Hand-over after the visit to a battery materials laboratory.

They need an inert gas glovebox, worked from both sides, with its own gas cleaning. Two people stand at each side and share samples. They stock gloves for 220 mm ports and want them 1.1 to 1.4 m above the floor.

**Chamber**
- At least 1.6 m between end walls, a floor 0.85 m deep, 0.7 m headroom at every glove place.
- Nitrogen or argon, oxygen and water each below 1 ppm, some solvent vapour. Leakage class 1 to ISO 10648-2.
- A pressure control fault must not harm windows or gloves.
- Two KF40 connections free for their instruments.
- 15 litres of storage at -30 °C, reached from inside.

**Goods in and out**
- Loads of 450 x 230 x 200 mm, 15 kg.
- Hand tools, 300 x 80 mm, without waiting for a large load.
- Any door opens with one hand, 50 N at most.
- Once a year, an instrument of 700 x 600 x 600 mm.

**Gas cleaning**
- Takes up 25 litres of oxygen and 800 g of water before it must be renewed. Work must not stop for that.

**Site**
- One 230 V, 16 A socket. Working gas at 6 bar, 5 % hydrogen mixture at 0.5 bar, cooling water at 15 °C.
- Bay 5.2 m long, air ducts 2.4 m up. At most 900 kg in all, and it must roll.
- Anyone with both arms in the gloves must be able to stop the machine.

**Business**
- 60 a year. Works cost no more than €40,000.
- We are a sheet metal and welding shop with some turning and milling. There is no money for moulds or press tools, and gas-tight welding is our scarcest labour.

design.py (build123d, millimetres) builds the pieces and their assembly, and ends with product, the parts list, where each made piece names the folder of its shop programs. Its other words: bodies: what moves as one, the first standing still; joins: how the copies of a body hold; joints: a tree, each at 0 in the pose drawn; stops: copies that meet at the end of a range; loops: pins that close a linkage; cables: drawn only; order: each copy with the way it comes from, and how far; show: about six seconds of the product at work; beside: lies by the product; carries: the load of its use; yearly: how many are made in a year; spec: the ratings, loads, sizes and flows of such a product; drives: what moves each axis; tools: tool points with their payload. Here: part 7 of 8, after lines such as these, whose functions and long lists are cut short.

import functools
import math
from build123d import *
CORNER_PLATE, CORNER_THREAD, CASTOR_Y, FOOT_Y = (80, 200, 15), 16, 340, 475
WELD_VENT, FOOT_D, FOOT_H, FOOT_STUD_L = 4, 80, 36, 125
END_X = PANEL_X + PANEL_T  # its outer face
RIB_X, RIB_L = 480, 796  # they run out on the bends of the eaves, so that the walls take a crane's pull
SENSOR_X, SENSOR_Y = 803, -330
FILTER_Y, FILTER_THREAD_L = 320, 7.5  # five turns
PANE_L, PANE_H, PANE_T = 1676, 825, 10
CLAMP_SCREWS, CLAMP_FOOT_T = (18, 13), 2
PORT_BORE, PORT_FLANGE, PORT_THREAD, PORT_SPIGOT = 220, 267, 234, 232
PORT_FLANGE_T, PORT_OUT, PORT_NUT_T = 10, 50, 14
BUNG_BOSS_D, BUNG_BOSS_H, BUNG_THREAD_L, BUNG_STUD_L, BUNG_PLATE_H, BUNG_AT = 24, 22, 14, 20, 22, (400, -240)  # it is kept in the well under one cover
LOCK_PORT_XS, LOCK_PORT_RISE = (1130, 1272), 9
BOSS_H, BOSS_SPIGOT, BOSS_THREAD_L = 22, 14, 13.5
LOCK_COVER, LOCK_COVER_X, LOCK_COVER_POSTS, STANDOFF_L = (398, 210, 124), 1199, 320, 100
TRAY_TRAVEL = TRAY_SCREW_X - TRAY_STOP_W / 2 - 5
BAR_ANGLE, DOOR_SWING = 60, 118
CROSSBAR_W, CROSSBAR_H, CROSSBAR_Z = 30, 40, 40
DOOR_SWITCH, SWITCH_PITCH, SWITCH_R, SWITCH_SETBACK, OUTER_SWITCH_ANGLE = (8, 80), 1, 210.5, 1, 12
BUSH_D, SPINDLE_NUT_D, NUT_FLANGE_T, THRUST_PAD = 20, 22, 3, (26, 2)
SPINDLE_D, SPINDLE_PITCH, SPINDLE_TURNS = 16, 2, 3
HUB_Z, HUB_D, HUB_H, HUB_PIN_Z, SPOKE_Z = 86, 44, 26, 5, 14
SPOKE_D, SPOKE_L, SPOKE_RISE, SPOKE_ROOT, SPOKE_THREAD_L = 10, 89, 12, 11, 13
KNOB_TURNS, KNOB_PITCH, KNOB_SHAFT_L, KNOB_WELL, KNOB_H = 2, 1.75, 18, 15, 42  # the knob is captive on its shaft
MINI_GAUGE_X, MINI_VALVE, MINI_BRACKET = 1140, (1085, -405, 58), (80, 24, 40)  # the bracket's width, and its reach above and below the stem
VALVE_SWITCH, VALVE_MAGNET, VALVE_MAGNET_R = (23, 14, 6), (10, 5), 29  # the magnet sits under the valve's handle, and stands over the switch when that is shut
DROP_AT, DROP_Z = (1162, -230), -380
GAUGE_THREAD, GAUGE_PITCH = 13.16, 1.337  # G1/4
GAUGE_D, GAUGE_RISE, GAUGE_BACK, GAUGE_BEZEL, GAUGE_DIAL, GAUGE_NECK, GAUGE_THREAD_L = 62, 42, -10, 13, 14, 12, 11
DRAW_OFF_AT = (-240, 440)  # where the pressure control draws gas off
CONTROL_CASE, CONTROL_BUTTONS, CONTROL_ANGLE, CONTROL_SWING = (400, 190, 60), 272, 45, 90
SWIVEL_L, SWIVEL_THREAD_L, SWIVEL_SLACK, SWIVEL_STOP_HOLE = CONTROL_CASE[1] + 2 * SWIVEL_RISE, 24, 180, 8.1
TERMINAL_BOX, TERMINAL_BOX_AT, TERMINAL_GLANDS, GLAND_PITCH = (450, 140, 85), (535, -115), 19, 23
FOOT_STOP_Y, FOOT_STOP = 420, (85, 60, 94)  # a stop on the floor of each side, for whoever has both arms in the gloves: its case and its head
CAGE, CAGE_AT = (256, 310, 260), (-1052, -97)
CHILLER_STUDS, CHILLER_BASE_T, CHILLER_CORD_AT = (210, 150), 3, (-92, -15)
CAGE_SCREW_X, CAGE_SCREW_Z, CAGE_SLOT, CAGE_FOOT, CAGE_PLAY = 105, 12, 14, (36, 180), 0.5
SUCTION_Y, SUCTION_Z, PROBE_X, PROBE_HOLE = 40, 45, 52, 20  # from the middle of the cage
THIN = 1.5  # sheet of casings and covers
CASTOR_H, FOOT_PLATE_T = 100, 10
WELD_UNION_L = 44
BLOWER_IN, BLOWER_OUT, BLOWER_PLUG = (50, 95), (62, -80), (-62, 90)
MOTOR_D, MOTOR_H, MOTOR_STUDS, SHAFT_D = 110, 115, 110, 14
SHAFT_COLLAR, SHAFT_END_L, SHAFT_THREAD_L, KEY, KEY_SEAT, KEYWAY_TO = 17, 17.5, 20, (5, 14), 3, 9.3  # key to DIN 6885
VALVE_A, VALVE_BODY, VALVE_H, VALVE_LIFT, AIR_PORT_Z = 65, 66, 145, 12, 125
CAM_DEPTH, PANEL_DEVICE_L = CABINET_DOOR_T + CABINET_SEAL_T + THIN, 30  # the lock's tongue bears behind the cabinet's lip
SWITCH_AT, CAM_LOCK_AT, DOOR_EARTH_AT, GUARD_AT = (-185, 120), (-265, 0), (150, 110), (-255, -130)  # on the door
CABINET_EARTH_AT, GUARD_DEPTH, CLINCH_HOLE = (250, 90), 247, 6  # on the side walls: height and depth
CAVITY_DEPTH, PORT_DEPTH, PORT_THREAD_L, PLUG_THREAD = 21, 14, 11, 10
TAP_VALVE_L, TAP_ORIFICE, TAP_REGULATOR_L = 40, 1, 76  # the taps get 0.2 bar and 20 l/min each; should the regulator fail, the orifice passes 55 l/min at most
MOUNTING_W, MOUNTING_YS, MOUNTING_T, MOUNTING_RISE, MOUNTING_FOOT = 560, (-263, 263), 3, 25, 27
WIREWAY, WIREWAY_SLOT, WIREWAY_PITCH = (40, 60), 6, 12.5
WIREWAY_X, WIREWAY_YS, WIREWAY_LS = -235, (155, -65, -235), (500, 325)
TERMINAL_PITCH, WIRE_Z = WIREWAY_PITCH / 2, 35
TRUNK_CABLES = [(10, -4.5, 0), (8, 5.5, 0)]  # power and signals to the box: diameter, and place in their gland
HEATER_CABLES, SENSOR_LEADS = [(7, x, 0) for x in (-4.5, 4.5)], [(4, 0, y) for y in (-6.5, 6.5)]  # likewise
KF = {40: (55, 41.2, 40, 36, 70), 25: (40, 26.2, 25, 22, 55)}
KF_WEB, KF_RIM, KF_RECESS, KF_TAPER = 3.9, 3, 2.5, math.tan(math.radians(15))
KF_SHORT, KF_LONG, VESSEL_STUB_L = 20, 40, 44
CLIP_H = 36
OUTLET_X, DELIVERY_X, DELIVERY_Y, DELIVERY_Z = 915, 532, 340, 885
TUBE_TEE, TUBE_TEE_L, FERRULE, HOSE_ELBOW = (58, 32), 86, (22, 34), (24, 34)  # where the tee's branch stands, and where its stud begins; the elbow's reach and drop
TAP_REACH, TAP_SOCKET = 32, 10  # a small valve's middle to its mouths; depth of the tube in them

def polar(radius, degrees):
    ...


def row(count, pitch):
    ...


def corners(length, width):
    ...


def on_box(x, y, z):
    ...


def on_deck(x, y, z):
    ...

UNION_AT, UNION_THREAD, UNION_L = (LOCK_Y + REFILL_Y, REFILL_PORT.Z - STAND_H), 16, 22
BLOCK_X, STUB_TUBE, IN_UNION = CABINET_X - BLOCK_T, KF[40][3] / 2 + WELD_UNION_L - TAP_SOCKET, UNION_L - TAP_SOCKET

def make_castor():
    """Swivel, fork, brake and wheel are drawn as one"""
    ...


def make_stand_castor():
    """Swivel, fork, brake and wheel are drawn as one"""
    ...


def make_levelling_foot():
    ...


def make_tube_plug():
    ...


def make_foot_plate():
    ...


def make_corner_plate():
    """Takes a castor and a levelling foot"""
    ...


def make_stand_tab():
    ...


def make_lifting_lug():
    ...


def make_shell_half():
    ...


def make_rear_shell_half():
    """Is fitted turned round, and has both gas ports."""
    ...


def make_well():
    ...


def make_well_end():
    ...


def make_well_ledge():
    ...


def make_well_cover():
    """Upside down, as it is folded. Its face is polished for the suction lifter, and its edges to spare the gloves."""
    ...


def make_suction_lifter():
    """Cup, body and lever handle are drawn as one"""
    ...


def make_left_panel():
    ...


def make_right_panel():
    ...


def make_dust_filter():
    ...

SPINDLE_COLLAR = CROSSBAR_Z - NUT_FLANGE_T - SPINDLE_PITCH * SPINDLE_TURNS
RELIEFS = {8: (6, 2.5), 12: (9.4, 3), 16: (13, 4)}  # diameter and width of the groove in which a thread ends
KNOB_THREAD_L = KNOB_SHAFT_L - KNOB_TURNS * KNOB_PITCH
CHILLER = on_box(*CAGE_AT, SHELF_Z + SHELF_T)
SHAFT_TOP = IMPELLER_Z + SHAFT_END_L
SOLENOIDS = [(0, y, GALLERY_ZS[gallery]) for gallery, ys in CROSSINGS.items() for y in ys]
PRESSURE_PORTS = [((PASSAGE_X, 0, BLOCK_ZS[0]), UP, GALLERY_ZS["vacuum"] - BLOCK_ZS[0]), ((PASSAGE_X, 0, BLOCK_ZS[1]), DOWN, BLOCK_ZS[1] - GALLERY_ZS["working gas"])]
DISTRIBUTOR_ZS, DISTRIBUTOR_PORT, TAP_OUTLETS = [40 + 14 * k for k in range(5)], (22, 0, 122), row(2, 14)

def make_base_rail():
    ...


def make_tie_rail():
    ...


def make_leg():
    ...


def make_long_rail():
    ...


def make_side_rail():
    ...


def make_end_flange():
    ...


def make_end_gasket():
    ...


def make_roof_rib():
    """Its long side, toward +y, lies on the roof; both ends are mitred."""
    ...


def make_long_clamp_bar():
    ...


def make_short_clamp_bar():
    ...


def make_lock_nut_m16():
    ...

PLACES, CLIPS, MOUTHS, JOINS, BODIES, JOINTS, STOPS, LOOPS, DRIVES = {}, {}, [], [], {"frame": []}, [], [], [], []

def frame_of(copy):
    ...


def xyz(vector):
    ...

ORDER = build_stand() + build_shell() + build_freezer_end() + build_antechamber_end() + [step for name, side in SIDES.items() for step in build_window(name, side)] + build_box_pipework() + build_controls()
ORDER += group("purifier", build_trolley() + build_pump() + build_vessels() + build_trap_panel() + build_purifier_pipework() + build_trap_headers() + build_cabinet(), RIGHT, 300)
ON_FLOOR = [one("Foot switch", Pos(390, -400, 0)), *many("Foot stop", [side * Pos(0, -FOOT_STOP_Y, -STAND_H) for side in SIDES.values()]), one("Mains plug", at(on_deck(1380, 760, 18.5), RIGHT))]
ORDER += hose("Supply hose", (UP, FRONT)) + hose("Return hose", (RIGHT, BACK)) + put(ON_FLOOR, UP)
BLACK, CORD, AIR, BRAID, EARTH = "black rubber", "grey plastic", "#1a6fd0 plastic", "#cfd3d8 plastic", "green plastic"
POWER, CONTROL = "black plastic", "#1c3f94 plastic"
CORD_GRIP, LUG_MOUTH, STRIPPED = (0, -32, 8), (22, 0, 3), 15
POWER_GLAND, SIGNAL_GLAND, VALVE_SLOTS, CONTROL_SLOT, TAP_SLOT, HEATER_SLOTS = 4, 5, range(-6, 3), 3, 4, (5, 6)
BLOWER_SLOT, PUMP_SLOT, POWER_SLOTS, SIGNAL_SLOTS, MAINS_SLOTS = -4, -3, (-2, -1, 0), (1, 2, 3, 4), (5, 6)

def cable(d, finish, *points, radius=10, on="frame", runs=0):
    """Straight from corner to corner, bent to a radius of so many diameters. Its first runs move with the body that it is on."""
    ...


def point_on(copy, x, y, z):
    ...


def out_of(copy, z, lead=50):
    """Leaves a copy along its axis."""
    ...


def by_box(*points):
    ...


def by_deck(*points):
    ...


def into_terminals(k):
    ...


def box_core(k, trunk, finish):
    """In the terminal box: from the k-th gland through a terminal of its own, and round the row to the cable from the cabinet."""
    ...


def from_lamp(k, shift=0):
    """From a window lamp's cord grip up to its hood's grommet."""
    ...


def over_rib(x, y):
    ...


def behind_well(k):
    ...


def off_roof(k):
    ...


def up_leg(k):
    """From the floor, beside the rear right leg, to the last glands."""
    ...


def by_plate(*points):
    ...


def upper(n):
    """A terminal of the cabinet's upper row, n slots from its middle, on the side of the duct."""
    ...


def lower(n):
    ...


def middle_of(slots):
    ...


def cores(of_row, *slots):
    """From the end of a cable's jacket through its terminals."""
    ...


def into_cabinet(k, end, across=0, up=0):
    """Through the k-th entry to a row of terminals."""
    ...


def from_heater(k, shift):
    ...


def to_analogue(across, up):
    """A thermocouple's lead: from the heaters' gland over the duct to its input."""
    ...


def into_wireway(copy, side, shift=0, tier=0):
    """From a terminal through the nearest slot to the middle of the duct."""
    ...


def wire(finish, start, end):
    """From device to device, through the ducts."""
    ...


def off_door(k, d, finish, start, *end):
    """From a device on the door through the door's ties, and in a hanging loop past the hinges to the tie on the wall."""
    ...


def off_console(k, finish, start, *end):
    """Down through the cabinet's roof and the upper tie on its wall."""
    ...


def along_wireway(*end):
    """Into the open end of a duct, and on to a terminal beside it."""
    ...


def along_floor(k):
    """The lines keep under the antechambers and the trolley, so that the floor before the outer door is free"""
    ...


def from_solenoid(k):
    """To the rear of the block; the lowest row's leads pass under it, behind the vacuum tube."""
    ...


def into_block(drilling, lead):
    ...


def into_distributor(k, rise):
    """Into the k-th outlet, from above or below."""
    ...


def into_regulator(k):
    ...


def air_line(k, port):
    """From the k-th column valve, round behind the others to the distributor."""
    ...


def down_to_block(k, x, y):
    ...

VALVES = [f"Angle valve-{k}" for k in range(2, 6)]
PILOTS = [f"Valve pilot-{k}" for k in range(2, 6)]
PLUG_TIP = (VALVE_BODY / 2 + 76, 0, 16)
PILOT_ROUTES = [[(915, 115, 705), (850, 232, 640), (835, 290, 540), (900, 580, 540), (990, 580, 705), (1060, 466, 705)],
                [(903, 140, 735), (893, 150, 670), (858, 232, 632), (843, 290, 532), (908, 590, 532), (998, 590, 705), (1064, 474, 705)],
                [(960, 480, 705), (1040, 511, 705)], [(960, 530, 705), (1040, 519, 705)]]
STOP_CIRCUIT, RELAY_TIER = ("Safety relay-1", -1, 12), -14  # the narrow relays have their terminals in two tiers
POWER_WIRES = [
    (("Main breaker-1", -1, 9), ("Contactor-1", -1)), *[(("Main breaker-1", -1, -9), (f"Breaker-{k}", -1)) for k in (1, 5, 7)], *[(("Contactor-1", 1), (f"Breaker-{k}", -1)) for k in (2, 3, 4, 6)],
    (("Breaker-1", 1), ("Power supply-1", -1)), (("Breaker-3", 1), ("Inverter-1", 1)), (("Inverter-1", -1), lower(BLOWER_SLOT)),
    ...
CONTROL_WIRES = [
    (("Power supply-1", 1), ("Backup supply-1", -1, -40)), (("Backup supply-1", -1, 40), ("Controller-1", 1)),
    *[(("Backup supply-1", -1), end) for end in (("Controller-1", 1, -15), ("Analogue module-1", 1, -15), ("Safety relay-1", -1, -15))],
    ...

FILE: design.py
CABLES = [
    cable(5, BLACK, point_on("Oxygen sensor-1", 8, 0, 64), *by_box((-760, SENSOR_Y, 1012), (-560, -325, 935), (-545, -200, 909), (-660, 225, 909), *over_rib(-RIB_X, 225), *over_rib(RIB_X, 225), (680, 230, 909), (720, 365, 909)), *off_roof(0)),
    cable(5, BLACK, *out_of("Moisture sensor-1", 70, 45), *by_box((745, -325, 1030), (728, -300, 960), (745, -240, 909), (850, -240, 912), (868, -240, 944), (END_X + 14, -240, 944),
                                                                  (END_X + 14, -240, 600), (1060, -240, 500), (1135, -240, 350), (1185, -215, 160), (1185, -150, -50), (1005, 400, -50)), *behind_well(7)),
    cable(5, BLACK, *out_of("Pressure sensor-1", 56), on_box(815, 390, 1050), *off_roof(2)),
    cable(7, CORD, *from_lamp(1, -4), *by_box((-4, -450, 930), (-10, -300, 925), (-10, -160, 910), (-10, 215, 912), *over_rib(RIB_X, 215), (700, 220, 912), (745, 385, 912)), *off_roof(3)),
    cable(7, BLACK, *from_lamp(2), *by_box((0, 450, 960), (-25, 520, 960), (-33, 516, 740), (-39, 500, 640), (-70, 520, 450), (-112, 570, 290), (-100, 565, 40), (-20, 560, -35), (110, 520, -60), (300, 440, -290)),
          *into_terminals(1)),
    cable(7, CORD, *from_lamp(1, 4), *by_box((4, -450, 965), (50, -420, 975), (140, -385, 938), (250, -372, 935), (318, -345, 985), (330, -345, 1134), (372, -262, 1140), (372, -250, 975), (0, -320, 965)),
          point_on("Spare lamp-1", *CORD_GRIP)),
    cable(8, BLACK, *[CHILLER + Vector(*CHILLER_CORD_AT, z) for z in (50, -130)], *by_box((-1135, 130, 560), (-920, 380, 420), (-920, 380, -290)), *into_terminals(2)),
    cable(8, BLACK, *out_of("Power feedthrough-1", 46), *by_box((-1030, 260, -10), (-925, 392, -60), (-925, 392, -290)), *into_terminals(3)),
    cable(8, BLACK, *out_of("Power feedthrough-1", KF_RECESS, -95), *[point_on("Box socket-1", 0, y, 14) for y in (-100, -40)], radius=4),
    cable(5, CORD, point_on("Valve pilot-1", *PLUG_TIP), *by_box((LOCK_PORT_XS[0], 540, 326), (930, 450, -100), (920, 410, -290)), *into_terminals(10)),
    *[cable(5, CORD, point_on(copy, *plug), *[point_on("Grommet-1", x, 0, z) for z in (55, -70)], on_box(1010 + x, 400, 330), *behind_well(k))
      for copy, plug, x, k in (("Refill valve-1", (-30, 14, 54), -4, 11), ("Vacuum sensor-1", (-26, 0, 54), 4, 12))],
    cable(3.5, BLACK, *out_of("Door switch-1", DOOR_SWITCH[1], 60), on_box(975, 200, -50), on_box(985, 400, -50), *behind_well(13)),
    cable(3.5, BLACK, *out_of("Door switch-2", DOOR_SWITCH[1], 340), on_box(995, 200, -50), on_box(995, 400, -50), *behind_well(14)),
    cable(3.5, BLACK, point_on("Valve switch-1", 0, -VALVE_SWITCH[1] / 2, 3), *by_box((MINI_VALVE[0], -425, -75), (965, 400, -75)), *behind_well(15)),
    cable(4, EARTH, point_on("Earth lug-1", *LUG_MOUTH), point_on("Earth lug-1", 150, 0, 3), *into_terminals(0)),
    cable(7, BLACK, point_on("Foot switch-1", 0, 67, 5), (390, 400, 4), *up_leg(0)),
    *[cable(7, BLACK, *[point_on(f"Foot stop-{k}", 0, FOOT_STOP[0] / 2 + y, 18) for y in (20, 150)], (200 * k, 100 * k, 4), *up_leg(k)) for k in (1, 2)],
    *[cable(d, CORD, *into_terminals(POWER_GLAND + k)[::-1], (845 + 14 * k, 510, 690), (845 + 14 * k, 560, 7), (1250 + 12 * k, 200, 7), *along_floor(5 + k), on_deck(1040 - 16 * k, 640, 280),
            *into_cabinet(3, lower(middle_of((POWER_SLOTS, SIGNAL_SLOTS)[k])), shift)) for k, (d, shift, _) in enumerate(TRUNK_CABLES)],
    cable(9, BLACK, point_on("Blower plug-1", 0, 45, 42), *by_deck((941, 380, 400), (1080, 425, 330)), *into_cabinet(1, lower(BLOWER_SLOT))),
    cable(9, BLACK, *out_of("Pump plug-1", 50, 35), *by_deck((486, -25, 270), (515, -25, 139), (578, 60, 140), (545, 190, 140), (570, 290, 150), (545, 330, 153), (545, 640, 153), (1000, 620, 170)),
          *into_cabinet(2, lower(PUMP_SLOT))),
    cable(11, BLACK, *out_of("Mains plug-1", 0, -180), *by_deck((1150, 660, 60), (1135, 620, 280)), *into_cabinet(4, lower(middle_of(MAINS_SLOTS)))),
    *[cable(d, "#b5402a rubber", *from_heater(k, 8), *into_cabinet(8, upper(HEATER_SLOTS[k]), x, y)) for k, (d, x, y) in enumerate(HEATER_CABLES)],
    *[cable(d, "#2e8b57 plastic", *from_heater(k, -8), *to_analogue(x, y)) for k, (d, x, y) in enumerate(SENSOR_LEADS)],
    cable(9, CORD, *[point_on("Control case-1", CONTROL_BUTTONS / 2, y, CONTROL_CASE[2] / 2) for y in (60, 260)], on_box(1000, 560, 120), on_box(985, 470, -150), (985, 300, 7), (1274, 100, 7), *along_floor(7),
          on_deck(1008, 660, 680), *into_cabinet(7, upper(CONTROL_SLOT)), on="control case", runs=1),
    *[cable(3, CONTROL, *out_of(copy, -39, -12), *[point_on("Control case-1", CONTROL_BUTTONS / 2, y, z) for y, z in ((35, 51), (60, CONTROL_CASE[2] / 2))], radius=3, on="control case", runs=3)
      for copy in ("Stop button-1", "Touch panel-1", "Reset button-1")],
    *[cable(6, CORD, point_on(pilot, *PLUG_TIP), point_on(pilot, *PLUG_TIP) + Vector(40, 0), *by_deck(*route), *into_cabinet(6, upper(VALVE_SLOTS[5 + k]), *corners(7, 7)[k]))
      for k, (pilot, route) in enumerate(zip(PILOTS, PILOT_ROUTES))],
    *[cable(4, BLACK, *from_solenoid(k), on_deck(BLOCK_X - 66, 490, 690),
            *into_cabinet(5, upper(VALVE_SLOTS[k // 2]), *polar(6.5, 360 * k / len(SOLENOIDS))), radius=4) for k in range(len(SOLENOIDS))],
    cable(4, BLACK, *[point_on("Tap valve-1", x, 0, TAP_VALVE_L / 2 + 4) for x in (41, 70)], on_deck(BLOCK_X - 66, 540, 680), *into_cabinet(5, upper(TAP_SLOT)), radius=4),
    cable(7, BLACK, point_on("Blower plug-1", 0, 0, -10), point_on("Blower motor-1", *BLOWER_PLUG, 60), point_on("Blower motor-1", *polar(MOTOR_D / 2, 125), 60)),
    cable(3, BLACK, *out_of("Freezer probe-1", 16, 64), *[point_on("Condensing unit-1", -84, y, 80) for y in (SUCTION_Y, 0)]),
    *[box_core(k, POWER_GLAND, POWER if k else EARTH) for k in range(POWER_GLAND)],
    *[box_core(k, SIGNAL_GLAND, CONTROL) for k in range(SIGNAL_GLAND + 1, TERMINAL_GLANDS)],  # the front lamp's core, k = 9, is drawn here too, but carries 230 V: it must go to the power cable, with the rear lamp's
    # In the cabinet. Lower terminals: blower, pump, the box's power and signals, mains and earth. Upper ones: valves, control case and heaters
    *[core for slots in ([BLOWER_SLOT], [PUMP_SLOT], POWER_SLOTS, SIGNAL_SLOTS, MAINS_SLOTS) for core in cores(lower, *slots)],
    *[core for slot in (*VALVE_SLOTS, CONTROL_SLOT, TAP_SLOT, *HEATER_SLOTS) for core in cores(upper, slot)],
    *[wire(POWER, *ends) for ends in POWER_WIRES],
    *[wire(CONTROL, *ends) for ends in CONTROL_WIRES],
    *[off_door(k, 5, POWER, [point_on("Main switch-1", x, 0, -PANEL_DEVICE_L - z) for z in (0, 35)], *end) for k, x, end in ((0, -8, lower(MAINS_SLOTS[0])), (1, 8, ("Main breaker-1", 1)))],
    off_door(2, 5, BLACK, [point_on("Filter fan-1", 0, 75, -30)], "Breaker-1", 1),
    off_door(3, 4, EARTH, [point_on("Earth lug-3", *LUG_MOUTH)], *lower(MAINS_SLOTS[1])),
    off_console(0, CONTROL, out_of("Stop button-2", -40, -60), *STOP_CIRCUIT),
    off_console(2, CORD, out_of("Touch panel-2", -39, -60), "Controller-1", 1, 45),
    cable(4, CONTROL, *[point_on("Guard switch-1", x, 0, 16) for x in (10, THIN + MOUNTING_RISE + WIRE_Z - GUARD_DEPTH)],
          *by_plate(*[(WIREWAY_X - WIREWAY[0] / 2, y, WIRE_Z) for y in (GUARD_AT[1], WIREWAY_YS[0])], *into_wireway(*STOP_CIRCUIT)[::-1]), radius=3),
    cable(4, EARTH, point_on("Earth lug-2", *LUG_MOUTH), point_on("Earth lug-2", CABINET_EARTH_AT[0] - WIREWAY_YS[1], 0, 6), *along_wireway(*lower(MAINS_SLOTS[1])), radius=3),
    # Gas to the actuators
    *[air_line(k, frame_of(valve).origin + Vector(-VALVE_BODY / 2, 20, AIR_PORT_Z)) for k, valve in enumerate(VALVES)],
    cable(6, AIR, *[point_on("Angle valve-1", x, 0, AIR_PORT_Z) for x in (-VALVE_BODY / 2, -90)], (1240, 400, 7), *along_floor(4), on_deck(1056, 650, 400), *into_distributor(4, -120)),
    # Gas at 0.2 bar to the taps, and the line by which the pressure control draws gas off: a metal hose with tube ends of 10, in a cutting ring at each end
    cable(6, CORD, point_on("Gas tap-1", 14, 0, 0), *by_box((1010, -330, 690), (1085, -262, 540), (1125, -240, 380)), *down_to_block(0, 1172, -215), *into_regulator(0)),
    cable(6, CORD, point_on("Gas tap-2", 14, 0, 0), *by_box((1050, -330, 645), (1100, -270, 510), (1135, -245, 380)), *down_to_block(1, 1180, -205), *into_regulator(1)),
    cable(10, "stainless", *out_of("Weld union-1", WELD_UNION_L - TAP_SOCKET, 70), on_box(1105, -235, DRAW_OFF_AT[1] - 105), *down_to_block(2, 1160, -205), *into_block(PRESSURE_PORTS[0], 150)),
    # Vacuum to both antechambers and the trap
    cable(30, BRAID, *out_of("KF40 hose nozzle-1", 8, 80), (1215, 354, 880), (1215, 354, 16), (1215, -380, 16), *by_deck((660, 320, 16), (660, 960, 16)),
          *out_of("KF25 hose nozzle-1", 8, 250)[::-1]),
    cable(18, BLACK, point_on("Hose ferrule-1", 0, 0, 8), (*DROP_AT, 9), (1400, -412, 9), *by_deck((860, 288, 9), (860, 700, 9), (660, 700, 900), *[(DELIVERY_X + CLIP_H, y, z) for y, z in ((400, 900), (345, 660))]),
          *out_of("Hose ferrule-3", 8, 90)[::-1]),
    cable(18, BLACK, point_on("Hose elbow-1", HOSE_ELBOW[0] + 8, 0, HOSE_ELBOW[1]), *by_deck((322, 280, 649), (270, 205, 640), (265, 200, 530), (350, 300, 455)), *out_of("Hose ferrule-2", 8, 80)[::-1]),
    # The cooler's two water connections, joined by one hose until they are plumbed in
    cable(18, BRAID, *out_of("Hose nipple-2", 26, 64), *by_deck((1108, -100, 530), (1085, -105, 680)), *out_of("Hose nipple-3", 26, 64)[::-1]),
]

# ---- What each piece is

INOX, STEEL, SHEET, ALU, POM = "stainless steel 304", "mild steel S235", "steel DC01", "aluminium 6061-T6", "acetal (POM)"
PAINT, GREY = "#d4d6d5 paint", "#a6abb3 paint"
TOGGLE = "upright toggle clamp with T-handle, 300 N, with four screws M4 x 8"
GAS_SPRING = "gas spring with eyes 8/19, stroke 120, length 327, 300 N"
GAUGE = "stainless dial gauge 63 with bezel, -1 to 0 bar, G1/4 B to EN 837-1"
THREE_WAY = "three-way ball valve, panel mount, cutting rings 10"
GAS_TAP = "plug valve, cutting rings 6"
VENT_VALVE = "vacuum-tight angle plug valve with knob, cutting rings 10"
STAR_KNOB = "star knob 63 with cap, steel bush threaded through M12, DIN 6336"
STUD_KNOB = "star knob 63 with stud M12 x 20, DIN 6336"
HINGE = "stainless lift-off hinge 60 with weld flags, 30 kg a pair"
HAND_VALVE = "butterfly valve KF40 with hand lever"
ANGLE_VALVE = "vacuum angle valve KF40, pneumatic actuator, air to open, pilot 24 V 2.5 W"
BLOWER_MOTOR = "three-phase inverter motor 230 V 400 W, 200 Hz, 12000 rpm, sealed ball bearings"
PUMP = "rotary vane pump 17 m3/h, KF25, 230 V 550 W"
MAIN_SWITCH = "rotary main switch 25 A, 2-pole, for a hole of 22"
KF40_CLAMP, KF25_CLAMP = (f"KF{size} clamp with two hinged jaws, swing bolt and wing nut" for size in (40, 25))
PIPE_CLIP = "two-screw pipe clip 40 on a weld foot"
CAM_LOCK = "quarter-turn cam lock with wing grip, for a hole of 22"
TERMINAL_CASE = "terminal box 450 x 140 x 85 with lid, rail and 19 glands"


def thread(is_male, d, pitch, start, end):
    """Start and end are points, or heights on the z axis."""
    start, end = (xyz((0, 0, p) if isinstance(p, (int, float)) else p) for p in (start, end))
    return {"male": is_male, "d": d, "pitch": pitch, "from": start, "to": end}


male, female = functools.partial(thread, True), functools.partial(thread, False)
GAUGE_STUD = male(GAUGE_THREAD, GAUGE_PITCH, 0, -GAUGE_THREAD_L)
CLAMP_THREADS = [male(4, 0.7, (x, y, 0), (x, y, -6)) for x, y in corners(*CLAMP_SCREWS)]
DISTRIBUTOR_THREAD = female(PLUG_THREAD, 1, DISTRIBUTOR_PORT, Vector(DISTRIBUTOR_PORT) - Vector(PORT_THREAD_L, 0))


def made(material, finish, *threads, **words):
    return {"material": material, "finish": finish, **({"threads": list(threads)} if threads else {}), **words}


def bought(name, material, finish, grams, *threads, **words):
    return {"bought": name, "grams": grams, **made(material, finish, *threads, **words)}


def stretched_ring(bore, cord, grams):
    """Bought smaller than its groove, so that it grips; drawn as it sits."""
    return bought(f"O-ring {bore} x {cord}, NBR 70", "rubber", "black rubber", grams)


def standard(name, finish="stainless"):
    return {"bought": name} if name.startswith(("ORING", "MAGNET")) else {"bought": name, "material": INOX, "finish": finish}


PIECES = {
    "Base rail": made(STEEL, PAINT),
    "Tie rail": made(STEEL, PAINT),
    "Leg": made(STEEL, PAINT),
    "Long rail": made(STEEL, PAINT),
    "Side rail": made(STEEL, PAINT),
    "Stand tab": made(STEEL, PAINT),
    "Foot plate": made(STEEL, PAINT),
    "Corner plate": made(STEEL, PAINT),
    "Tube plug": bought("ribbed tube plug 40 x 40", "LDPE", "light grey plastic", 8),
    "Castor": bought("swivel castor 75 x 28 with brake, stem M12 x 10, 150 kg", "mild steel S235", "zinc steel", 600, male(12, 1.75, 0, FOOT_PLATE_T)),
    "Stand castor": bought("heavy swivel castor 100 x 40, cast polyamide wheel, with brake, stem M16 x 15, 350 kg", STEEL, "zinc steel", 1500, male(CORNER_THREAD, 2, 0, CORNER_PLATE[2])),
    "Levelling foot": bought("steel adjusting foot, stud M16 x 125, plate 80, 800 kg", "mild steel S235", "zinc steel", 380, male(CORNER_THREAD, 2, FOOT_H, FOOT_H + FOOT_STUD_L)),
    "Lock nut M16": standard("ISO4035 M16"),
    "Shell half": made(INOX, PAINT, inside="stainless"),
    "Rear shell half": made(INOX, PAINT, inside="stainless"),
    "Well": made(INOX, PAINT, inside="stainless"),
    "Well end": made(INOX, PAINT),
    "Well ledge": made(INOX, "stainless"),
    "Well cover": made(INOX, "stainless"),
    "Suction lifter": bought("one-cup suction lifter 80 with lever handle, 15 kg", "ABS", "black plastic", 140),
    "End flange": made(INOX, PAINT),
    "End gasket": made("rubber EPDM", "light grey rubber"),
    "Left panel": made(INOX, PAINT, inside="stainless"),
    "Right panel": made(INOX, PAINT, inside="stainless"),
    "Roof rib": made(INOX, PAINT),
    "Lifting lug": made(INOX, PAINT),
    "Long clamp bar": made(INOX, PAINT),
    "Short clamp bar": made(INOX, PAINT),
    "Dust filter": bought("dust filter cartridge H13, 130 x 90, screw-in spigot M36 x 1.5 with seal", "aluminium", "aluminium", 350, male(KF[40][3], 1.5, 0, FILTER_THREAD_L)),
    "Filter stub": made(INOX, "stainless", female(KF[40][3], 1.5, -KF_LONG, FILTER_THREAD_L + 3 - KF_LONG)),
    "Window gasket": made("foam", "black rubber"),
    "Pane": made("PC", "clear"),
    "Clamp foot": bought(TOGGLE, INOX, "stainless", 22, *CLAMP_THREADS),
    "Clamp arm": bought(TOGGLE, INOX, "stainless", 24),
    "Clamp grip": bought(TOGGLE, "PVC", "#c0202a plastic", 3),
    "Hooded clamp": bought(TOGGLE, INOX, "stainless", 49, *CLAMP_THREADS),
    "Port sleeve": made(POM, "white plastic", male(PORT_THREAD, 2, -PANE_T + 2, 1.5 - PANE_T - PORT_NUT_T)),
    "Port nut": made(POM, "white plastic", female(PORT_THREAD, 2, 0, PORT_NUT_T)),
    "Port O-ring": standard("ORING 244x4"),
    "Left glove": bought("butyl glove 0.4 x 800 for a port of 220, left", "rubber", "#1d1f24 rubber", 210, flexible=True),
    "Right glove": bought("butyl glove 0.4 x 800 for a port of 220, right", "rubber", "#1d1f24 rubber", 210, flexible=True),
    "Cuff ring": stretched_ring(215, 5, 17),
    "Bung disc": made(ALU, "aluminium"),
    "Bung plate": made(ALU, "aluminium"),
    "Bung O-ring": standard("ORING 207x6"),
    "Bung knob": bought(STUD_KNOB, "PA6", "black plastic", 95, male(12, 1.75, 0, -BUNG_STUD_L)),
    "Window hood": made(SHEET, PAINT),
    "Window hood end": made(SHEET, PAINT),
    "Window lamp": bought("fluorescent batten 230 V 58 W with ballast, tube and cord grip", SHEET, "white paint", 1700),
    "Spare hood": made(SHEET, PAINT),
    "Spare hood end": made(SHEET, PAINT),
    "Spare lamp": bought("fluorescent batten 230 V 36 W with ballast, tube and cord grip", SHEET, "white paint", 1300),
    "Large barrel": made(INOX, PAINT, inside="stainless"),
    "Door seat": made(INOX, "stainless"),
    "Mounting flange": made(INOX, PAINT),
    "Antechamber gasket": made("rubber EPDM", "light grey rubber"),
    "Pivot lug": made(INOX, PAINT),
    "Catch lug": made(INOX, PAINT),
    "Spring post": made(INOX, PAINT),
    "Post gusset": made(INOX, PAINT),
    "Post head": made(INOX, PAINT),
    "Pivot pin": made(INOX, "stainless"),
    "Catch pin": made(INOX, "stainless"),
    "Spring pin": made(INOX, "stainless"),
    "Crossbar": made(ALU, "aluminium"),
    "Spindle nut": made("bronze CuSn12", "bronze", female(SPINDLE_D, SPINDLE_PITCH, -NUT_FLANGE_T, CROSSBAR_H - 10)),
    "Door switch": bought("inductive proximity switch M8 x 1 x 80, one-piece stainless case, gas-tight, 1.5 mm on aluminium, normally open, 24 V 0.2 A", INOX, "stainless", 25, male(DOOR_SWITCH[0], SWITCH_PITCH, 0, DOOR_SWITCH[1])),
    "Switch nut": bought("sealing lock nut M8 x 1 with a PTFE ring, A2", INOX, "stainless", 4, female(DOOR_SWITCH[0], SWITCH_PITCH, 0, 5)),
    "Pivot bush": bought("dry-running bronze bush 16 x 20 x 40", "phosphor bronze", "bronze", 38),
    "Door": made(ALU, "aluminium"),
    "Door cap": made(ALU, "aluminium"),
    "Thrust pad": made(POM, "white plastic"),
    "Door O-ring": stretched_ring(390, 5, 30),
    "Spindle": made(INOX, "stainless", male(SPINDLE_D, SPINDLE_PITCH, SPINDLE_COLLAR + RELIEFS[SPINDLE_D][1], HUB_Z)),
    "Handle hub": made(INOX, "stainless"),
    "Hub pin": bought("stainless spring pin, heavy, 4 x 40", INOX, "stainless", 2.5),
    "Spoke": made(INOX, "stainless", male(8, 1.25, SPOKE_L - SPOKE_THREAD_L + RELIEFS[8][1], SPOKE_L)),
    "Ball knob": bought("ball knob 25 mm, M8, black", "bakelite", "black plastic", 10, female(8, 1.25, 0, 14.5)),
    "Spring tube": bought(GAS_SPRING, "mild steel S235", "black paint", 115),
    "Spring rod": bought(GAS_SPRING, "steel C45", "chrome", 85),
    "Tray rail": made(INOX, "stainless"),
    "Tray glide": made("PTFE slideway liner", "white plastic"),
    "Tray stop": made(INOX, "stainless"),
    "Large tray": made(INOX, "stainless"),
    "Tray knob": bought("stainless ball knob 25 mm, M6", INOX, "stainless", 58, female(6, 1, 0, 12)),
    "Valve cover": made(SHEET, PAINT),
    "Standoff": bought("hexagon standoff M6 x 100, female", INOX, "stainless", 60, female(6, 1, 1.2, 14), female(6, 1, STANDOFF_L, STANDOFF_L - 14)),
    "Gauge boss": made(INOX, "stainless"),
    "Valve stub": made(INOX, "stainless"),
    "Refill valve": bought("vacuum solenoid valve 2/2, angle body, cutting rings 10, shut at rest, 24 V 8 W", INOX, "black plastic", 330),
    "Vent valve": bought(VENT_VALVE, "stainless steel 316", "stainless", 130),
    "Vent knob": bought(VENT_VALVE, "PA6", "black plastic", 25),
    "Vent tube": made(INOX, "stainless"),
    "Vacuum sensor": bought("absolute pressure transmitter 0.1 to 1200 mbar, G1/4 with seal, 24 V 1 W", INOX, "stainless", 120, GAUGE_STUD),
    "Balance tube": made(INOX, "stainless"),
    "Tube union": bought("bored-through stud coupling M16 x 1.5 with seal, cutting ring 10", INOX, "stainless", 45, male(UNION_THREAD, 1.5, 0, -8)),
    "Vacuum gauge": bought(GAUGE, INOX, "stainless", 150, GAUGE_STUD),
    "Gauge washer": bought("soft copper sealing ring for gauges G1/4, 9.5 x 5.2 x 3", "copper", "copper", 1.3),
    "Gauge dial": bought(GAUGE, "aluminium", "white paint", 4),
    "Gauge pointer": bought(GAUGE, "aluminium", "black paint", 0.4),
    "Small barrel": made(INOX, PAINT, inside="stainless"),
    "Lid seat": made(INOX, "stainless"),
    "Lid pin": made(INOX, "stainless"),
    "Lid": made(ALU, "aluminium"),
    "Lid O-ring": stretched_ring(155, 4, 8),
    "Lid shaft": made(INOX, "stainless"),
    "Locking bar": made(INOX, "stainless"),
    "Shaft O-ring": standard("ORING 10.8x2"),
    "Star knob": bought(STAR_KNOB, "PA6", "black plastic", 80, female(12, KNOB_PITCH, 0, KNOB_THREAD_L)),
    "Knob cap": bought(STAR_KNOB, "PA6", "black plastic", 1),
    "Knob screw": bought("stainless button screw with flange ISO 7380-2, M6 x 10, with locking compound", INOX, "stainless", 4, male(6, 1, 0, -10)),
    "Small tray": made(INOX, "stainless"),
    "Valve bracket": made(INOX, PAINT),
    "Valve saddle": made(INOX, PAINT),
    "Three-way valve": bought(THREE_WAY, "brass", "brass", 260, male(16, 1.5, 15, 25)),
    "Three-way stem": bought(THREE_WAY, INOX, "stainless", 22),
    "Three-way handle": bought(THREE_WAY, "PA6", "black plastic", 25),
    "Valve nut": bought("panel nut M16 x 1.5", "brass", "brass", 8, female(16, 1.5, 0, 5)),
    "Valve switch": bought("self-adhesive reed switch in a flat case 23 x 14 x 6 with cable, normally open, 24 V 0.5 A", "PBT-GF30", "black plastic", 5),
    "Valve magnet": bought("self-adhesive ferrite disc magnet 10 x 5", "ceramic", "dark grey plastic", 2),  # magnetised across its diameter; its poles lie across the handle, and so along the reed at shut
    "Gas tap": bought(GAS_TAP, "stainless steel 316", "stainless", 90),
    "Gas tap handle": bought(GAS_TAP, "PA6", "black plastic", 8),
    "Refill tube": made(INOX, "stainless"),
    "Chamber tube": made(INOX, "stainless"),
    "Drop tube": made(INOX, "stainless"),
    "Upper feed tube": made(INOX, "stainless"),
    "Lower feed tube": made(INOX, "stainless"),
    "Freezer liner": made(INOX, "stainless"),
    "Liner back": made(INOX, "stainless"),
    "Freezer casing": made(INOX, PAINT),
    "Casing floor": made(INOX, PAINT),
    "Freezer door": made(INOX, "stainless"),
    "Freezer door end": made(INOX, "stainless"),
    "Freezer door back": made("G10 laminate", "#c9d3b4 plastic"),
    "Freezer seal": made("foam", "black rubber"),
    "Freezer shelf": made(INOX, "stainless"),
    "Evaporator": made("copper", "copper"),
    "Freezer foam": bought("two-part polyurethane insulating foam, 24 l as risen", "foam", "#e3d391 plastic", 950),
    "Door foam": bought("two-part polyurethane insulating foam, 6 l as risen", "foam", "#e3d391 plastic", 230),
    "Freezer probe": bought("temperature probe Pt100, stem 6, with a collar 20", INOX, "stainless", 45),
    "Latch post": made(INOX, "stainless"),
    "Latch lever": made(ALU, "aluminium"),
    "Freezer knob": bought("stainless pull knob, ball 25 on a neck, tapped M6", INOX, "stainless", 80, female(6, 1, 1.2, 14)),
    "Hinge pin": bought(HINGE, INOX, "stainless", 28),
    "Hinge barrel": bought(HINGE, INOX, "stainless", 20),
    "Chiller shelf": made(INOX, PAINT),
    "Chiller cage": made(SHEET, "black paint"),
    "Cage end": made(SHEET, "black paint"),
    "Cage back": made(SHEET, "black paint"),
    "Condensing unit": bought("refrigeration condensing unit R290 with thermostat and motor protector, 230 V 250 W, for -35 C", "mild steel S235", "black paint", 13500,
                              *[female(6, 1, (x, s * (CAGE[1] / 2 - THIN), CAGE_SCREW_Z), (x, s * (CAGE[1] / 2 - THIN - 10), CAGE_SCREW_Z)) for s in (-1, 1) for x in row(2, 2 * CAGE_SCREW_X)]),
    "Expansion valve": bought("refrigerant expansion valve with foot, solder ends 6", "brass", "#1c3f94 paint", 220),
    "Charging valve": bought("refrigerant charging valve with cap, solder end 6", "brass", "brass", 45),
    "Liquid line": made("copper", "copper"),
    "Charging tube": made("copper", "copper"),
    "KF40 flange": bought("vacuum flange with weld stub KF40, 20 long", INOX, "stainless", 62),
    "KF40 stub": bought("vacuum flange with weld stub KF40, 40 long", INOX, "stainless", 100),
    "KF25 flange": bought("vacuum flange with weld stub KF25, 20 long", INOX, "stainless", 38),
    "KF40 ring": bought("centering ring KF40, stainless with FKM O-ring", INOX, "black rubber", 11),
    "KF25 ring": bought("centering ring KF25, stainless with FKM O-ring", INOX, "black rubber", 7),
    "KF40 clamp": bought(KF40_CLAMP, "aluminium", "aluminium", 47),
    "KF40 clamp jaw": bought(KF40_CLAMP, "aluminium", "aluminium", 33),
    "KF25 clamp": bought(KF25_CLAMP, "aluminium", "aluminium", 36),
    "KF25 clamp jaw": bought(KF25_CLAMP, "aluminium", "aluminium", 24),
    "KF40 blank": bought("blanking cap KF40, 6 thick", INOX, "stainless", 77),
    "KF25 blank": bought("blanking cap KF25, 6 thick", INOX, "stainless", 38),
    "KF40 hose nozzle": bought("KF hose nozzle KF40, 20", INOX, "stainless", 95),
    "KF25 hose nozzle": bought("KF hose nozzle KF25, 20", INOX, "stainless", 55),
    "Power feedthrough": bought("electrical feedthrough KF40, 3 poles, 230 V 10 A", INOX, "stainless", 190),
    "Box socket": bought("earthed trailing socket 230 V 10 A with cord grip", "PC", "black plastic", 90),
    "Oxygen sensor": bought("oxygen probe 0 to 1000 ppm, KF40, 24 V 5 W", INOX, "stainless", 350),
    "Moisture sensor": bought("moisture probe 0 to 500 ppm, KF40, 24 V 2 W", INOX, "stainless", 350),
    "Pressure sensor": bought("pressure transmitter -20 to 20 mbar, KF40, 24 V 1 W", INOX, "stainless", 220),
    "Relief valve": bought("pressure and vacuum relief valve KF40 with two weighted discs on FKM seats of 32, opens at +18 and -18 mbar", INOX, "stainless", 1100),
    "Pipe clip": bought(PIPE_CLIP, INOX, "stainless", 60),
    "Pipe clip strap": bought(PIPE_CLIP, INOX, "stainless", 45),
    "Branch": made(INOX, "stainless"),
    "Trap neck": made(INOX, GREY),
    "Trap tee": made(INOX, "stainless"),
    "Floor pipe": made(INOX, "stainless"),

    "Rising pipe": made(INOX, "stainless"),
    "Roof elbow": made(INOX, "stainless"),
    "Return pipe": made(INOX, "stainless"),
    "Cooler tube": made(INOX, PAINT),
    "Delivery pipe": made(INOX, "stainless"),
    "Delivery bend": made(INOX, "stainless"),
    "Link pipe": made(INOX, "stainless"),
    "Inlet manifold": made(INOX, "stainless"),
    "Inlet elbow": made(INOX, "stainless"),
    "Outlet manifold": made(INOX, "stainless"),
    "Front header": made(INOX, "stainless"),
    "Rear header": made(INOX, "stainless"),
    "Bypass elbow": made(INOX, "stainless"),
    "Vacuum pipe": made(INOX, "stainless"),
    "Inlet hose": bought("vacuum bellows hose KF40, 750 long", INOX, "stainless", 620, flexible=True),
    "Outlet hose": bought("vacuum bellows hose KF40, 750 long", INOX, "stainless", 620, flexible=True),
    "Blower hose": bought("vacuum bellows hose KF40, 400 long", INOX, "stainless", 390, flexible=True),
    "Bypass hose": bought("vacuum bellows hose KF40, 375 long", INOX, "stainless", 360, flexible=True),
    "Supply hose": bought("vacuum bellows hose KF40, 1750 long", INOX, "stainless", 1200, flexible=True),
    "Return hose": bought("vacuum bellows hose KF40, 1250 long", INOX, "stainless", 950, flexible=True),
    "Pump deck": made(SHEET, PAINT),
    "Column deck": made(SHEET, PAINT),
    "Runner": made(STEEL, PAINT),
    "Pipe stay": made(STEEL, PAINT),
    "Vessel base": made(INOX, "stainless"),
    "Vessel stub": made(INOX, "stainless"),
    "Column shell": made(INOX, "stainless"),
    "Column top": made(INOX, "stainless"),
    "Column screen": made(INOX, "stainless"),
    "Column dip tube": made(INOX, "stainless"),
    "Heater sleeve": made("aluminium 6063-T6", "aluminium"),
    "Heater fin 145": made("aluminium 1050", "aluminium"),
    "Heater fin 105": made("aluminium 1050", "aluminium"),
    "Heater fin 88": made("aluminium 1050", "aluminium"),
    "Heater fin 48": made("aluminium 1050", "aluminium"),
    "Heater fin 38": made("aluminium 1050", "aluminium"),
    "Heater well": made(INOX, "stainless"),
    "Heater well cap": made(INOX, "stainless"),
    "Heater boss": made(INOX, "stainless"),
    "Sieve bed": bought("molecular sieve 13X, beads 3 to 5, 3.5 l", "ceramic", "#d9cfb4 plastic", 2380),
    "Catalyst bed": bought("copper catalyst on alumina, tablets 5 x 3, 5.4 l", "ceramic", "#4a3228 plastic", 4600),
    "Column heater": bought("screw-in heater 230 V 600 W with thermocouple type K and thermal fuse, M20 x 1.5", INOX, "aluminium", 650, male(20, 1.5, 0, -10)),
    "Column jacket": bought("quilted glass-fibre insulating jacket 210 x 460 x 20, hook-and-loop seam", "felt", "#a9abb0 plastic", 1100, flexible=True),
    "Trap shell": made(INOX, GREY),
    "Trap top": made(INOX, GREY),
    "Trap stub": made(INOX, GREY),
    "Trap screen": made(INOX, "stainless"),
    "Trap dip tube": made(INOX, "stainless"),
    "Carbon bed": bought("activated carbon, pellets 4, 12.5 l", "graphite", "black plastic", 6200),
    "Trap tube": made(INOX, "stainless"),
    "Gauge tube": made(INOX, "stainless"),
    "Trap riser": made(INOX, "stainless"),
    "Trap valve plate": made(SHEET, PAINT),
    "Panel gauge": bought(GAUGE, INOX, "stainless", 160, male(GAUGE_THREAD, GAUGE_PITCH, GAUGE_BACK - GAUGE_NECK, GAUGE_BACK - GAUGE_NECK - GAUGE_THREAD_L)),
    "Gauge coupling": bought("gauge coupling G1/4, cutting ring 10", "brass", "brass", 70, female(GAUGE_THREAD, GAUGE_PITCH, 0, -BOSS_THREAD_L)),
    "Hand valve": bought(HAND_VALVE, INOX, "stainless", 750),
    "Hand valve lever": bought(HAND_VALVE, INOX, "black plastic", 110),
    "Angle valve": bought(ANGLE_VALVE, "aluminium", "aluminium", 850),
    "Valve poppet": bought(ANGLE_VALVE, INOX, "stainless", 120),
    "Valve pilot": bought(ANGLE_VALVE, "PA6", "black plastic", 180),
    "Outer purge tube": made(INOX, "stainless"),
    "Inner purge tube": made(INOX, "stainless"),
    "Make-up tube": made(INOX, "stainless"),
    "Vacuum tube": made(INOX, "stainless"),
    "Valve block": made(ALU, "aluminium"),
    "Block solenoid": bought("screw-in solenoid valve 2/2, normally closed, vacuum to 8 bar, FKM seals, M16 x 1.5, 24 V 6 W", "brass", "black plastic", 190, male(UNION_THREAD, 1.5, 0, -8)),
    "Screw plug": bought("screw plug DIN 908 M10 x 1 with FKM seal, A2", INOX, "stainless", 7, male(PLUG_THREAD, 1, 0, -8)),
    "Gallery plug": bought("screw plug DIN 908 M16 x 1.5 with FKM seal, A2", INOX, "stainless", 19, male(UNION_THREAD, 1.5, 0, -8)),
    "Flow restrictor": bought("orifice union 1.4, stud M16 x 1.5 with seal to cutting ring 10", INOX, "stainless", 95, male(UNION_THREAD, 1.5, 0, -8)),
    "Check valve": bought("check valve with FKM seat, opens at 20 mbar, stud M16 x 1.5 with seal to cutting ring 10", INOX, "stainless", 95, male(UNION_THREAD, 1.5, 0, -8)),
    "Safety valve": bought("spring relief valve M10 x 1 with FKM seals, vacuum-tight, opens at 0.8 bar, 200 C", INOX, "stainless", 45, male(PLUG_THREAD, 1, 0, -8)),
    "Gas distributor": bought("gas distributor with swivel stud M16 x 1.5, inlet with cutting ring 10, five push-in outlets and a port M10 x 1", "aluminium", "aluminium", 240, male(UNION_THREAD, 1.5, 0, -8), DISTRIBUTOR_THREAD),
    "Tap regulator": bought("preset in-line pressure regulator 0.2 bar, 10 bar in, stud M10 x 1 with seal, twin push-in outlet 6", "aluminium", "aluminium", 95, male(PLUG_THREAD, 1, 0, -8)),
    "Tap valve": bought("solenoid valve 2/2, shut at rest, orifice 1, 10 bar, swivel stud and port M10 x 1, 24 V 2.5 W", "brass", "black plastic", 140, male(PLUG_THREAD, 1, 0, -8),
                        female(PLUG_THREAD, 1, TAP_VALVE_L, TAP_VALVE_L - PORT_THREAD_L)),
    "Weld union": bought("weld-on tube union with cutting ring 10", "stainless steel 316", "stainless", 45),
    "Blower base": made(INOX, "stainless"),
    "Blower pot": made(INOX, "stainless"),
    "Blower ring": made(INOX, "stainless"),
    "Blower O-ring": standard("ORING 224x4"),
    "Blower lid": made(INOX, "stainless"),
    "Blower baffle": made(INOX, "stainless"),
    "Blower uptake": made(INOX, "stainless"),
    "Blower motor": bought(BLOWER_MOTOR, "aluminium", "black paint", 4200),
    "Blower shaft": bought(BLOWER_MOTOR, "steel C45", "steel", 200, female(5, 0.8, SHAFT_TOP, SHAFT_TOP - SHAFT_THREAD_L)),
    "Impeller": made(ALU, "aluminium"),
    "Shaft key": bought("parallel key 5 x 5 x 14, DIN 6885 A", "steel C45", "steel", 2.5),
    "Impeller washer": made(INOX, "stainless"),
    "Blower plug": bought("gas-tight angled connector, 4 poles 10 A, M20 x 1.5", "aluminium", "#6b6346 paint", 120, male(20, 1.5, 0, -10)),
    "Cooler shell": made(INOX, PAINT),
    "Cooler end": made(INOX, PAINT),
    "Cooler fin": made("aluminium 1050", "aluminium"),
    "Hose nipple": bought("weld-on hose union 13", INOX, "stainless", 40),
    "Hose tail": bought("straight coupling, cutting ring 10 to hose stud 13", INOX, "stainless", 50),
    "Tube tee": bought("weld-on tee with cutting ring 10 and hose stud 13", INOX, "stainless", 140),
    "Hose ferrule": bought("crimp ferrule 22 x 34, for a hose of 18", "brass", "brass", 38),
    "Hose elbow": bought("hose elbow with standpipe 10 and crimp ferrule, for a hose of 18", "brass", "brass", 60),
    "Hose clip": bought("worm-drive hose clip 12 to 20, band 9", INOX, "stainless", 14),
    "Nozzle clip": bought("worm-drive hose clip 25 to 40, band 9", INOX, "stainless", 18),
    "Drip tray": bought("stainless drip tray 346 x 212 x 14", INOX, "stainless", 620),
    "Pump body": bought(PUMP, "aluminium", "#4a4e55 paint", 8000),
    "Pump oil box": bought(PUMP, "aluminium", "#cfcfc8 paint", 7500),
    "Pump motor": bought(PUMP, "aluminium", "aluminium", 9500),
    "Pump cover": bought(PUMP, "ABS V0", "white plastic", 900),
    "Pump plug": bought(PUMP, "PVC", "black plastic", 30),
    "Mist filter": bought("oil mist filter KF25", "aluminium", "#1257c4 paint", 700),
    "Long duct": bought("self-adhesive cable duct 40 x 40 x 240", "PVC", "grey plastic", 100),
    "Short duct": bought("self-adhesive cable duct 40 x 40 x 180", "PVC", "grey plastic", 75),
    "Plinth": made(SHEET, PAINT),
    "Cabinet": made(SHEET, PAINT),
    "Cabinet roof": made(SHEET, PAINT),
    "Cabinet floor": made(SHEET, PAINT),
    "Cabinet door": made(SHEET, PAINT),
    "Door rim": made(SHEET, PAINT),
    "Cabinet seal": made("foam", "black rubber"),
    "Console": made(SHEET, PAINT),
    "Control case": made(INOX, PAINT),
    "Control back": made(INOX, PAINT),
    "Control arm": made(INOX, PAINT),
    "Swivel post": made(INOX, "stainless"),
    "Swivel sleeve": made(INOX, "stainless"),
    "Swivel stop": made(INOX, "stainless"),
    "Swivel knob": bought(STUD_KNOB, "PA6", "black plastic", 95, male(12, KNOB_PITCH, 0, -BUNG_STUD_L)),
    "Console foot": made(STEEL, PAINT),
    "Guard switch": bought("coded magnetic safety switch with cable, 24 V 0.5 A", "PBT-GF30", "red plastic", 30),
    "Guard magnet": bought("coded magnet for a safety switch", "PBT-GF30", "red plastic", 20),
    "Grommet": bought("rubber grommet 25", "rubber", "black rubber", 4),
    "Cable gland": bought("snap-in cable gland with strain relief, for a hole of 25 and cables of 7 to 11", "PA6", "light grey plastic", 14),
    "Twin gland": bought("snap-in cable gland with strain relief, for a hole of 25, with an insert for two cables", "PA6", "light grey plastic", 15),
    "Heater gland": bought("snap-in cable gland with strain relief, for a hole of 25, with an insert for four cables", "PA6", "light grey plastic", 15),
    "Cable tie": bought("self-adhesive mount 28 x 28 with a cable tie 4 x 150", "PA6", "white plastic", 3),
    "Filter fan": bought("snap-in louvred fan with filter mat, 177 square, 105 m3/h, 230 V 19 W", "ABS V0", "light grey plastic", 1100),
    "Outlet filter": bought("snap-in louvre with filter mat, 177 square", "ABS V0", "light grey plastic", 350),
    "Mounting plate": made("galvanised steel DX51D", "zinc steel"),
    "DIN rail": bought("top hat rail 35 x 7.5 x 480, EN 60715", STEEL, "zinc steel", 170),
    "Long wireway": bought("self-adhesive slotted wiring duct 40 x 60 x 500", "PVC", "grey plastic", 210),
    "Short wireway": bought("self-adhesive slotted wiring duct 40 x 60 x 325", "PVC", "grey plastic", 135),
    "Upright wireway": bought("self-adhesive slotted wiring duct 40 x 60 x 430", "PVC", "grey plastic", 175),
    "Main breaker": bought("circuit breaker 2-pole C16 230 V with residual current trip 30 mA, for a rail", "PA6", "light grey plastic", 230),
    "Breaker": bought("circuit breaker 1-pole C6 230 V, for a rail", "PA6", "light grey plastic", 115),
    "Contactor": bought("contactor 3-pole 25 A, coil 24 V DC, for a rail", "PA6", "dark grey plastic", 520),
    "Switching relay": bought("relay with socket for a rail, 1 changeover 230 V 16 A, coil 24 V DC", "PA6", "light grey plastic", 60),
    "Safety relay": bought("two-channel safety relay for a rail, monitored reset, 3 NO and 1 NC of 6 A, 24 V DC", "PA6", "yellow plastic", 280),
    "Heater relay": bought("solid-state relay with heat sink 230 V 10 A, input 24 V DC, for a rail", "PA6", "black plastic", 200),
    "Inverter": bought("frequency inverter 230 V 0.55 kW, to 400 Hz, for a rail", "PC-ABS V0", "dark grey plastic", 800),
    "Power supply": bought("rail power supply 24 V 5 A 120 W", "aluminium", "aluminium", 600),
    "Backup supply": bought("uninterruptible supply 24 V DC 5 A for a rail, with protected 46 Wh battery and mains-fail contact", "PC-ABS V0", "light grey plastic", 520),
    "Controller": bought("programmable controller for a rail, 14 inputs, 10 outputs, 24 V 12 W", "PC-ABS V0", "dark grey plastic", 420),
    "Output module": bought("controller module for a rail, 32 outputs of 0.5 A, 24 V", "PC-ABS V0", "dark grey plastic", 310),
    "Analogue module": bought("controller module for a rail, 8 analogue and thermocouple inputs, 2 outputs, 24 V", "PC-ABS V0", "dark grey plastic", 190),
    "Terminal row": bought("row of 25 two-level rail terminals 4 mm2 32 A, with earth terminals and end stops", "PA6", "#b9b4a4 plastic", 420),
    "Touch panel": bought("touch panel 7 inch, cut-out 197 x 141, 24 V", "PC-ABS V0", "dark grey plastic", 800),
    "Main switch": bought(MAIN_SWITCH, "PA6", "yellow plastic", 70, male(22, 1.5, 0, -12)),
    "Main switch knob": bought(MAIN_SWITCH, "PA6", "red plastic", 10),
    "Cam lock": bought(CAM_LOCK, "zinc", "chrome", 45, male(22, 1.5, 0, -12)),
    "Cam lock grip": bought(CAM_LOCK, "zinc", "chrome", 30),
    "Cam lock tongue": bought(CAM_LOCK, "mild steel S235", "zinc steel", 12),
    "Stop button": bought("compact emergency stop, mushroom 40, 2 NC, for a hole of 22", "PA6", "red plastic", 70, male(22, 1.5, 0, -12)),
    "Reset button": bought("compact push button, 1 NO, for a hole of 22", "PA6", "#1c3f94 plastic", 30, male(22, 1.5, 0, -12)),
    "Panel nut": bought("panel nut M22 x 1.5", "PA6", "black plastic", 3, female(22, 1.5, 0, 5)),
    "Foot switch": bought("two-pedal foot switch, momentary, 24 V 2 A", "ABS", "black plastic", 550),
    "Foot stop": bought("emergency stop for foot or palm, latching mushroom 94, 2 NC, in a case with gland, 24 V 2 A", "PC", "red plastic", 330),
    "Terminal box": bought(TERMINAL_CASE, "ABS V0", "light grey plastic", 900),
    "Terminal box lid": bought(TERMINAL_CASE, "ABS V0", "light grey plastic", 220),
    "Earth lug": bought("crimp ring lug M6 for an earth wire of 4 mm2", "copper", "zinc steel", 2),
    "Mains plug": bought("earthed mains plug 16 A 250 V, straight", "PVC", "black plastic", 60),
    "Stud M6": bought("weld stud M6 x 12, ISO 13918 PT, A2", INOX, "stainless", 2.3, male(6, 1, 1, 12)),
    "Stud M8": bought("weld stud M8 x 20, ISO 13918 PT, A2", INOX, "stainless", 7, male(8, 1.25, 1, 20)),
    "Clinch stud": standard("STUD M6x12", PAINT),
    "Weld screw M8": bought("weld screw M8 x 25, DIN 34817, A2", INOX, "stainless", 12, male(8, 1.25, 8, 25)),
    "Flange nut M6": bought("serrated flange nut M6, DIN 6923, A2", INOX, "stainless", 3.3, female(6, 1, 0, 6)),
    "Nut M8": standard("ISO7040 M8"),
    "Cap nut M8": standard("DIN1587 M8"),
    "Cap nut M12": standard("DIN1587 M12"),
    "Washer M12": standard("ISO7089 M12"),
    "Screw M5x20": standard("ISO4762 M5x20"),
    "Screw M4x6": standard("ISO4762 M4x6"),
    "Screw M6x10": standard("ISO4762 M6x10"),
    "Screw M8x20": standard("ISO4762 M8x20"),
    "Screw M8x25": standard("ISO4762 M8x25"),
    "Shoulder screw": bought("shoulder screw 8 x 12, M6, ISO 7379, A2", INOX, "stainless", 12, male(6, 1, 0, -11)),  # with locking compound, as are the impeller's screw and the cap nuts M12
}

# With the gas circulating, the inner door is shut and both antechambers are loaded from outside, shut and pumped down in turn; then the tray is drawn into the box.
UNDONE = 360 * SPINDLE_TURNS
TRANSFER = [
    (0.7, {"inner door": -DOOR_SWING, "small antechamber valve": -180, "column 1 inlet": VALVE_LIFT, "column 1 outlet": VALVE_LIFT, "front trap valve": 90, "rear trap valve": 90}),
    (0.4, {"inner spindle": -UNDONE, "small antechamber valve": -90, "swivel knob": SWIVEL_SLACK}),
    (0.4, {"outer spindle": UNDONE, "outer knob": 360 * KNOB_TURNS, "freezer latch": 90}),
    (0.2, {"outer locking bar": 90}),
    (0.7, {"outer door": DOOR_SWING, "outer lid": 60, "freezer door": 60, "control case": CONTROL_SWING}),
    (0.5, {"tray": -TRAY_TRAVEL, "swivel knob": 0}),
    (0.5, {"tray": 0, "column 2 inlet": VALVE_LIFT, "column 2 outlet": VALVE_LIFT}),
    (0.7, {"outer door": 0, "outer lid": 0, "freezer door": 0, "column 1 inlet": 0, "column 1 outlet": 0}),
    (0.2, {"outer locking bar": 0}),
    (0.4, {"outer spindle": 0, "outer knob": 0, "freezer latch": 0}),
    (0.3, {"evacuation valve": VALVE_LIFT}),
    (0.2, {"evacuation valve": 0}),
    (0.2, {"vent valve": 90, "small antechamber valve": 0}),
    (0.4, {"inner spindle": 0, "vent valve": 0}),
    (0.7, {"inner door": 0}),
    (0.5, {"tray": TRAY_TRAVEL}),
]


def flow(inlet, outlet, valve, bar, bore):
    return {"of": "nitrogen", "bar": bar, "in": xyz(frame_of(inlet).origin), "out": xyz(frame_of(outlet).origin), "open": {valve: VALVE_LIFT}, "shut": {valve: 0}, "bore": bore}


def copies(name, piece):
    return [place * piece for place in PLACES[name]]


if __name__ == "__main__":
    assembly = Compound(children=[
        *copies("Base rail", make_base_rail()),  # Base rail
        *copies("Tie rail", make_tie_rail()),  # Tie rail
        *copies("Leg", make_leg()),  # Leg
        *copies("Long rail", make_long_rail()),  # Long rail
        *copies("Side rail", make_side_rail()),  # Side rail
        *copies("Stand tab", make_stand_tab()),  # Stand tab
        *copies("Foot plate", make_foot_plate()),  # Foot plate
        *copies("Corner plate", make_corner_plate()),  # Corner plate
        *copies("Tube plug", make_tube_plug()),  # Tube plug
        *copies("Castor", make_castor()),  # Castor
        *copies("Stand castor", make_stand_castor()),  # Stand castor
        *copies("Levelling foot", make_levelling_foot()),  # Levelling foot
        *copies("Lock nut M16", make_lock_nut_m16()),  # Lock nut M16
        *copies("Shell half", make_shell_half()),  # Shell half
        *copies("Rear shell half", make_rear_shell_half()),  # Rear shell half
        *copies("Well", make_well()),  # Well
        *copies("Well end", make_well_end()),  # Well end
        *copies("Well ledge", make_well_ledge()),  # Well ledge
        *copies("Well cover", make_well_cover()),  # Well cover
        *copies("Suction lifter", make_suction_lifter()),  # Suction lifter
        *copies("End flange", make_end_flange()),  # End flange
        *copies("End gasket", make_end_gasket()),  # End gasket
        *copies("Left panel", make_left_panel()),  # Left panel
        *copies("Right panel", make_right_panel()),  # Right panel
        *copies("Roof rib", make_roof_rib()),  # Roof rib
        *copies("Lifting lug", make_lifting_lug()),  # Lifting lug
        *copies("Long clamp bar", make_long_clamp_bar()),  # Long clamp bar
        *copies("Short clamp bar", make_short_clamp_bar()),  # Short clamp bar
        *copies("Dust filter", make_dust_filter()),  # Dust filter
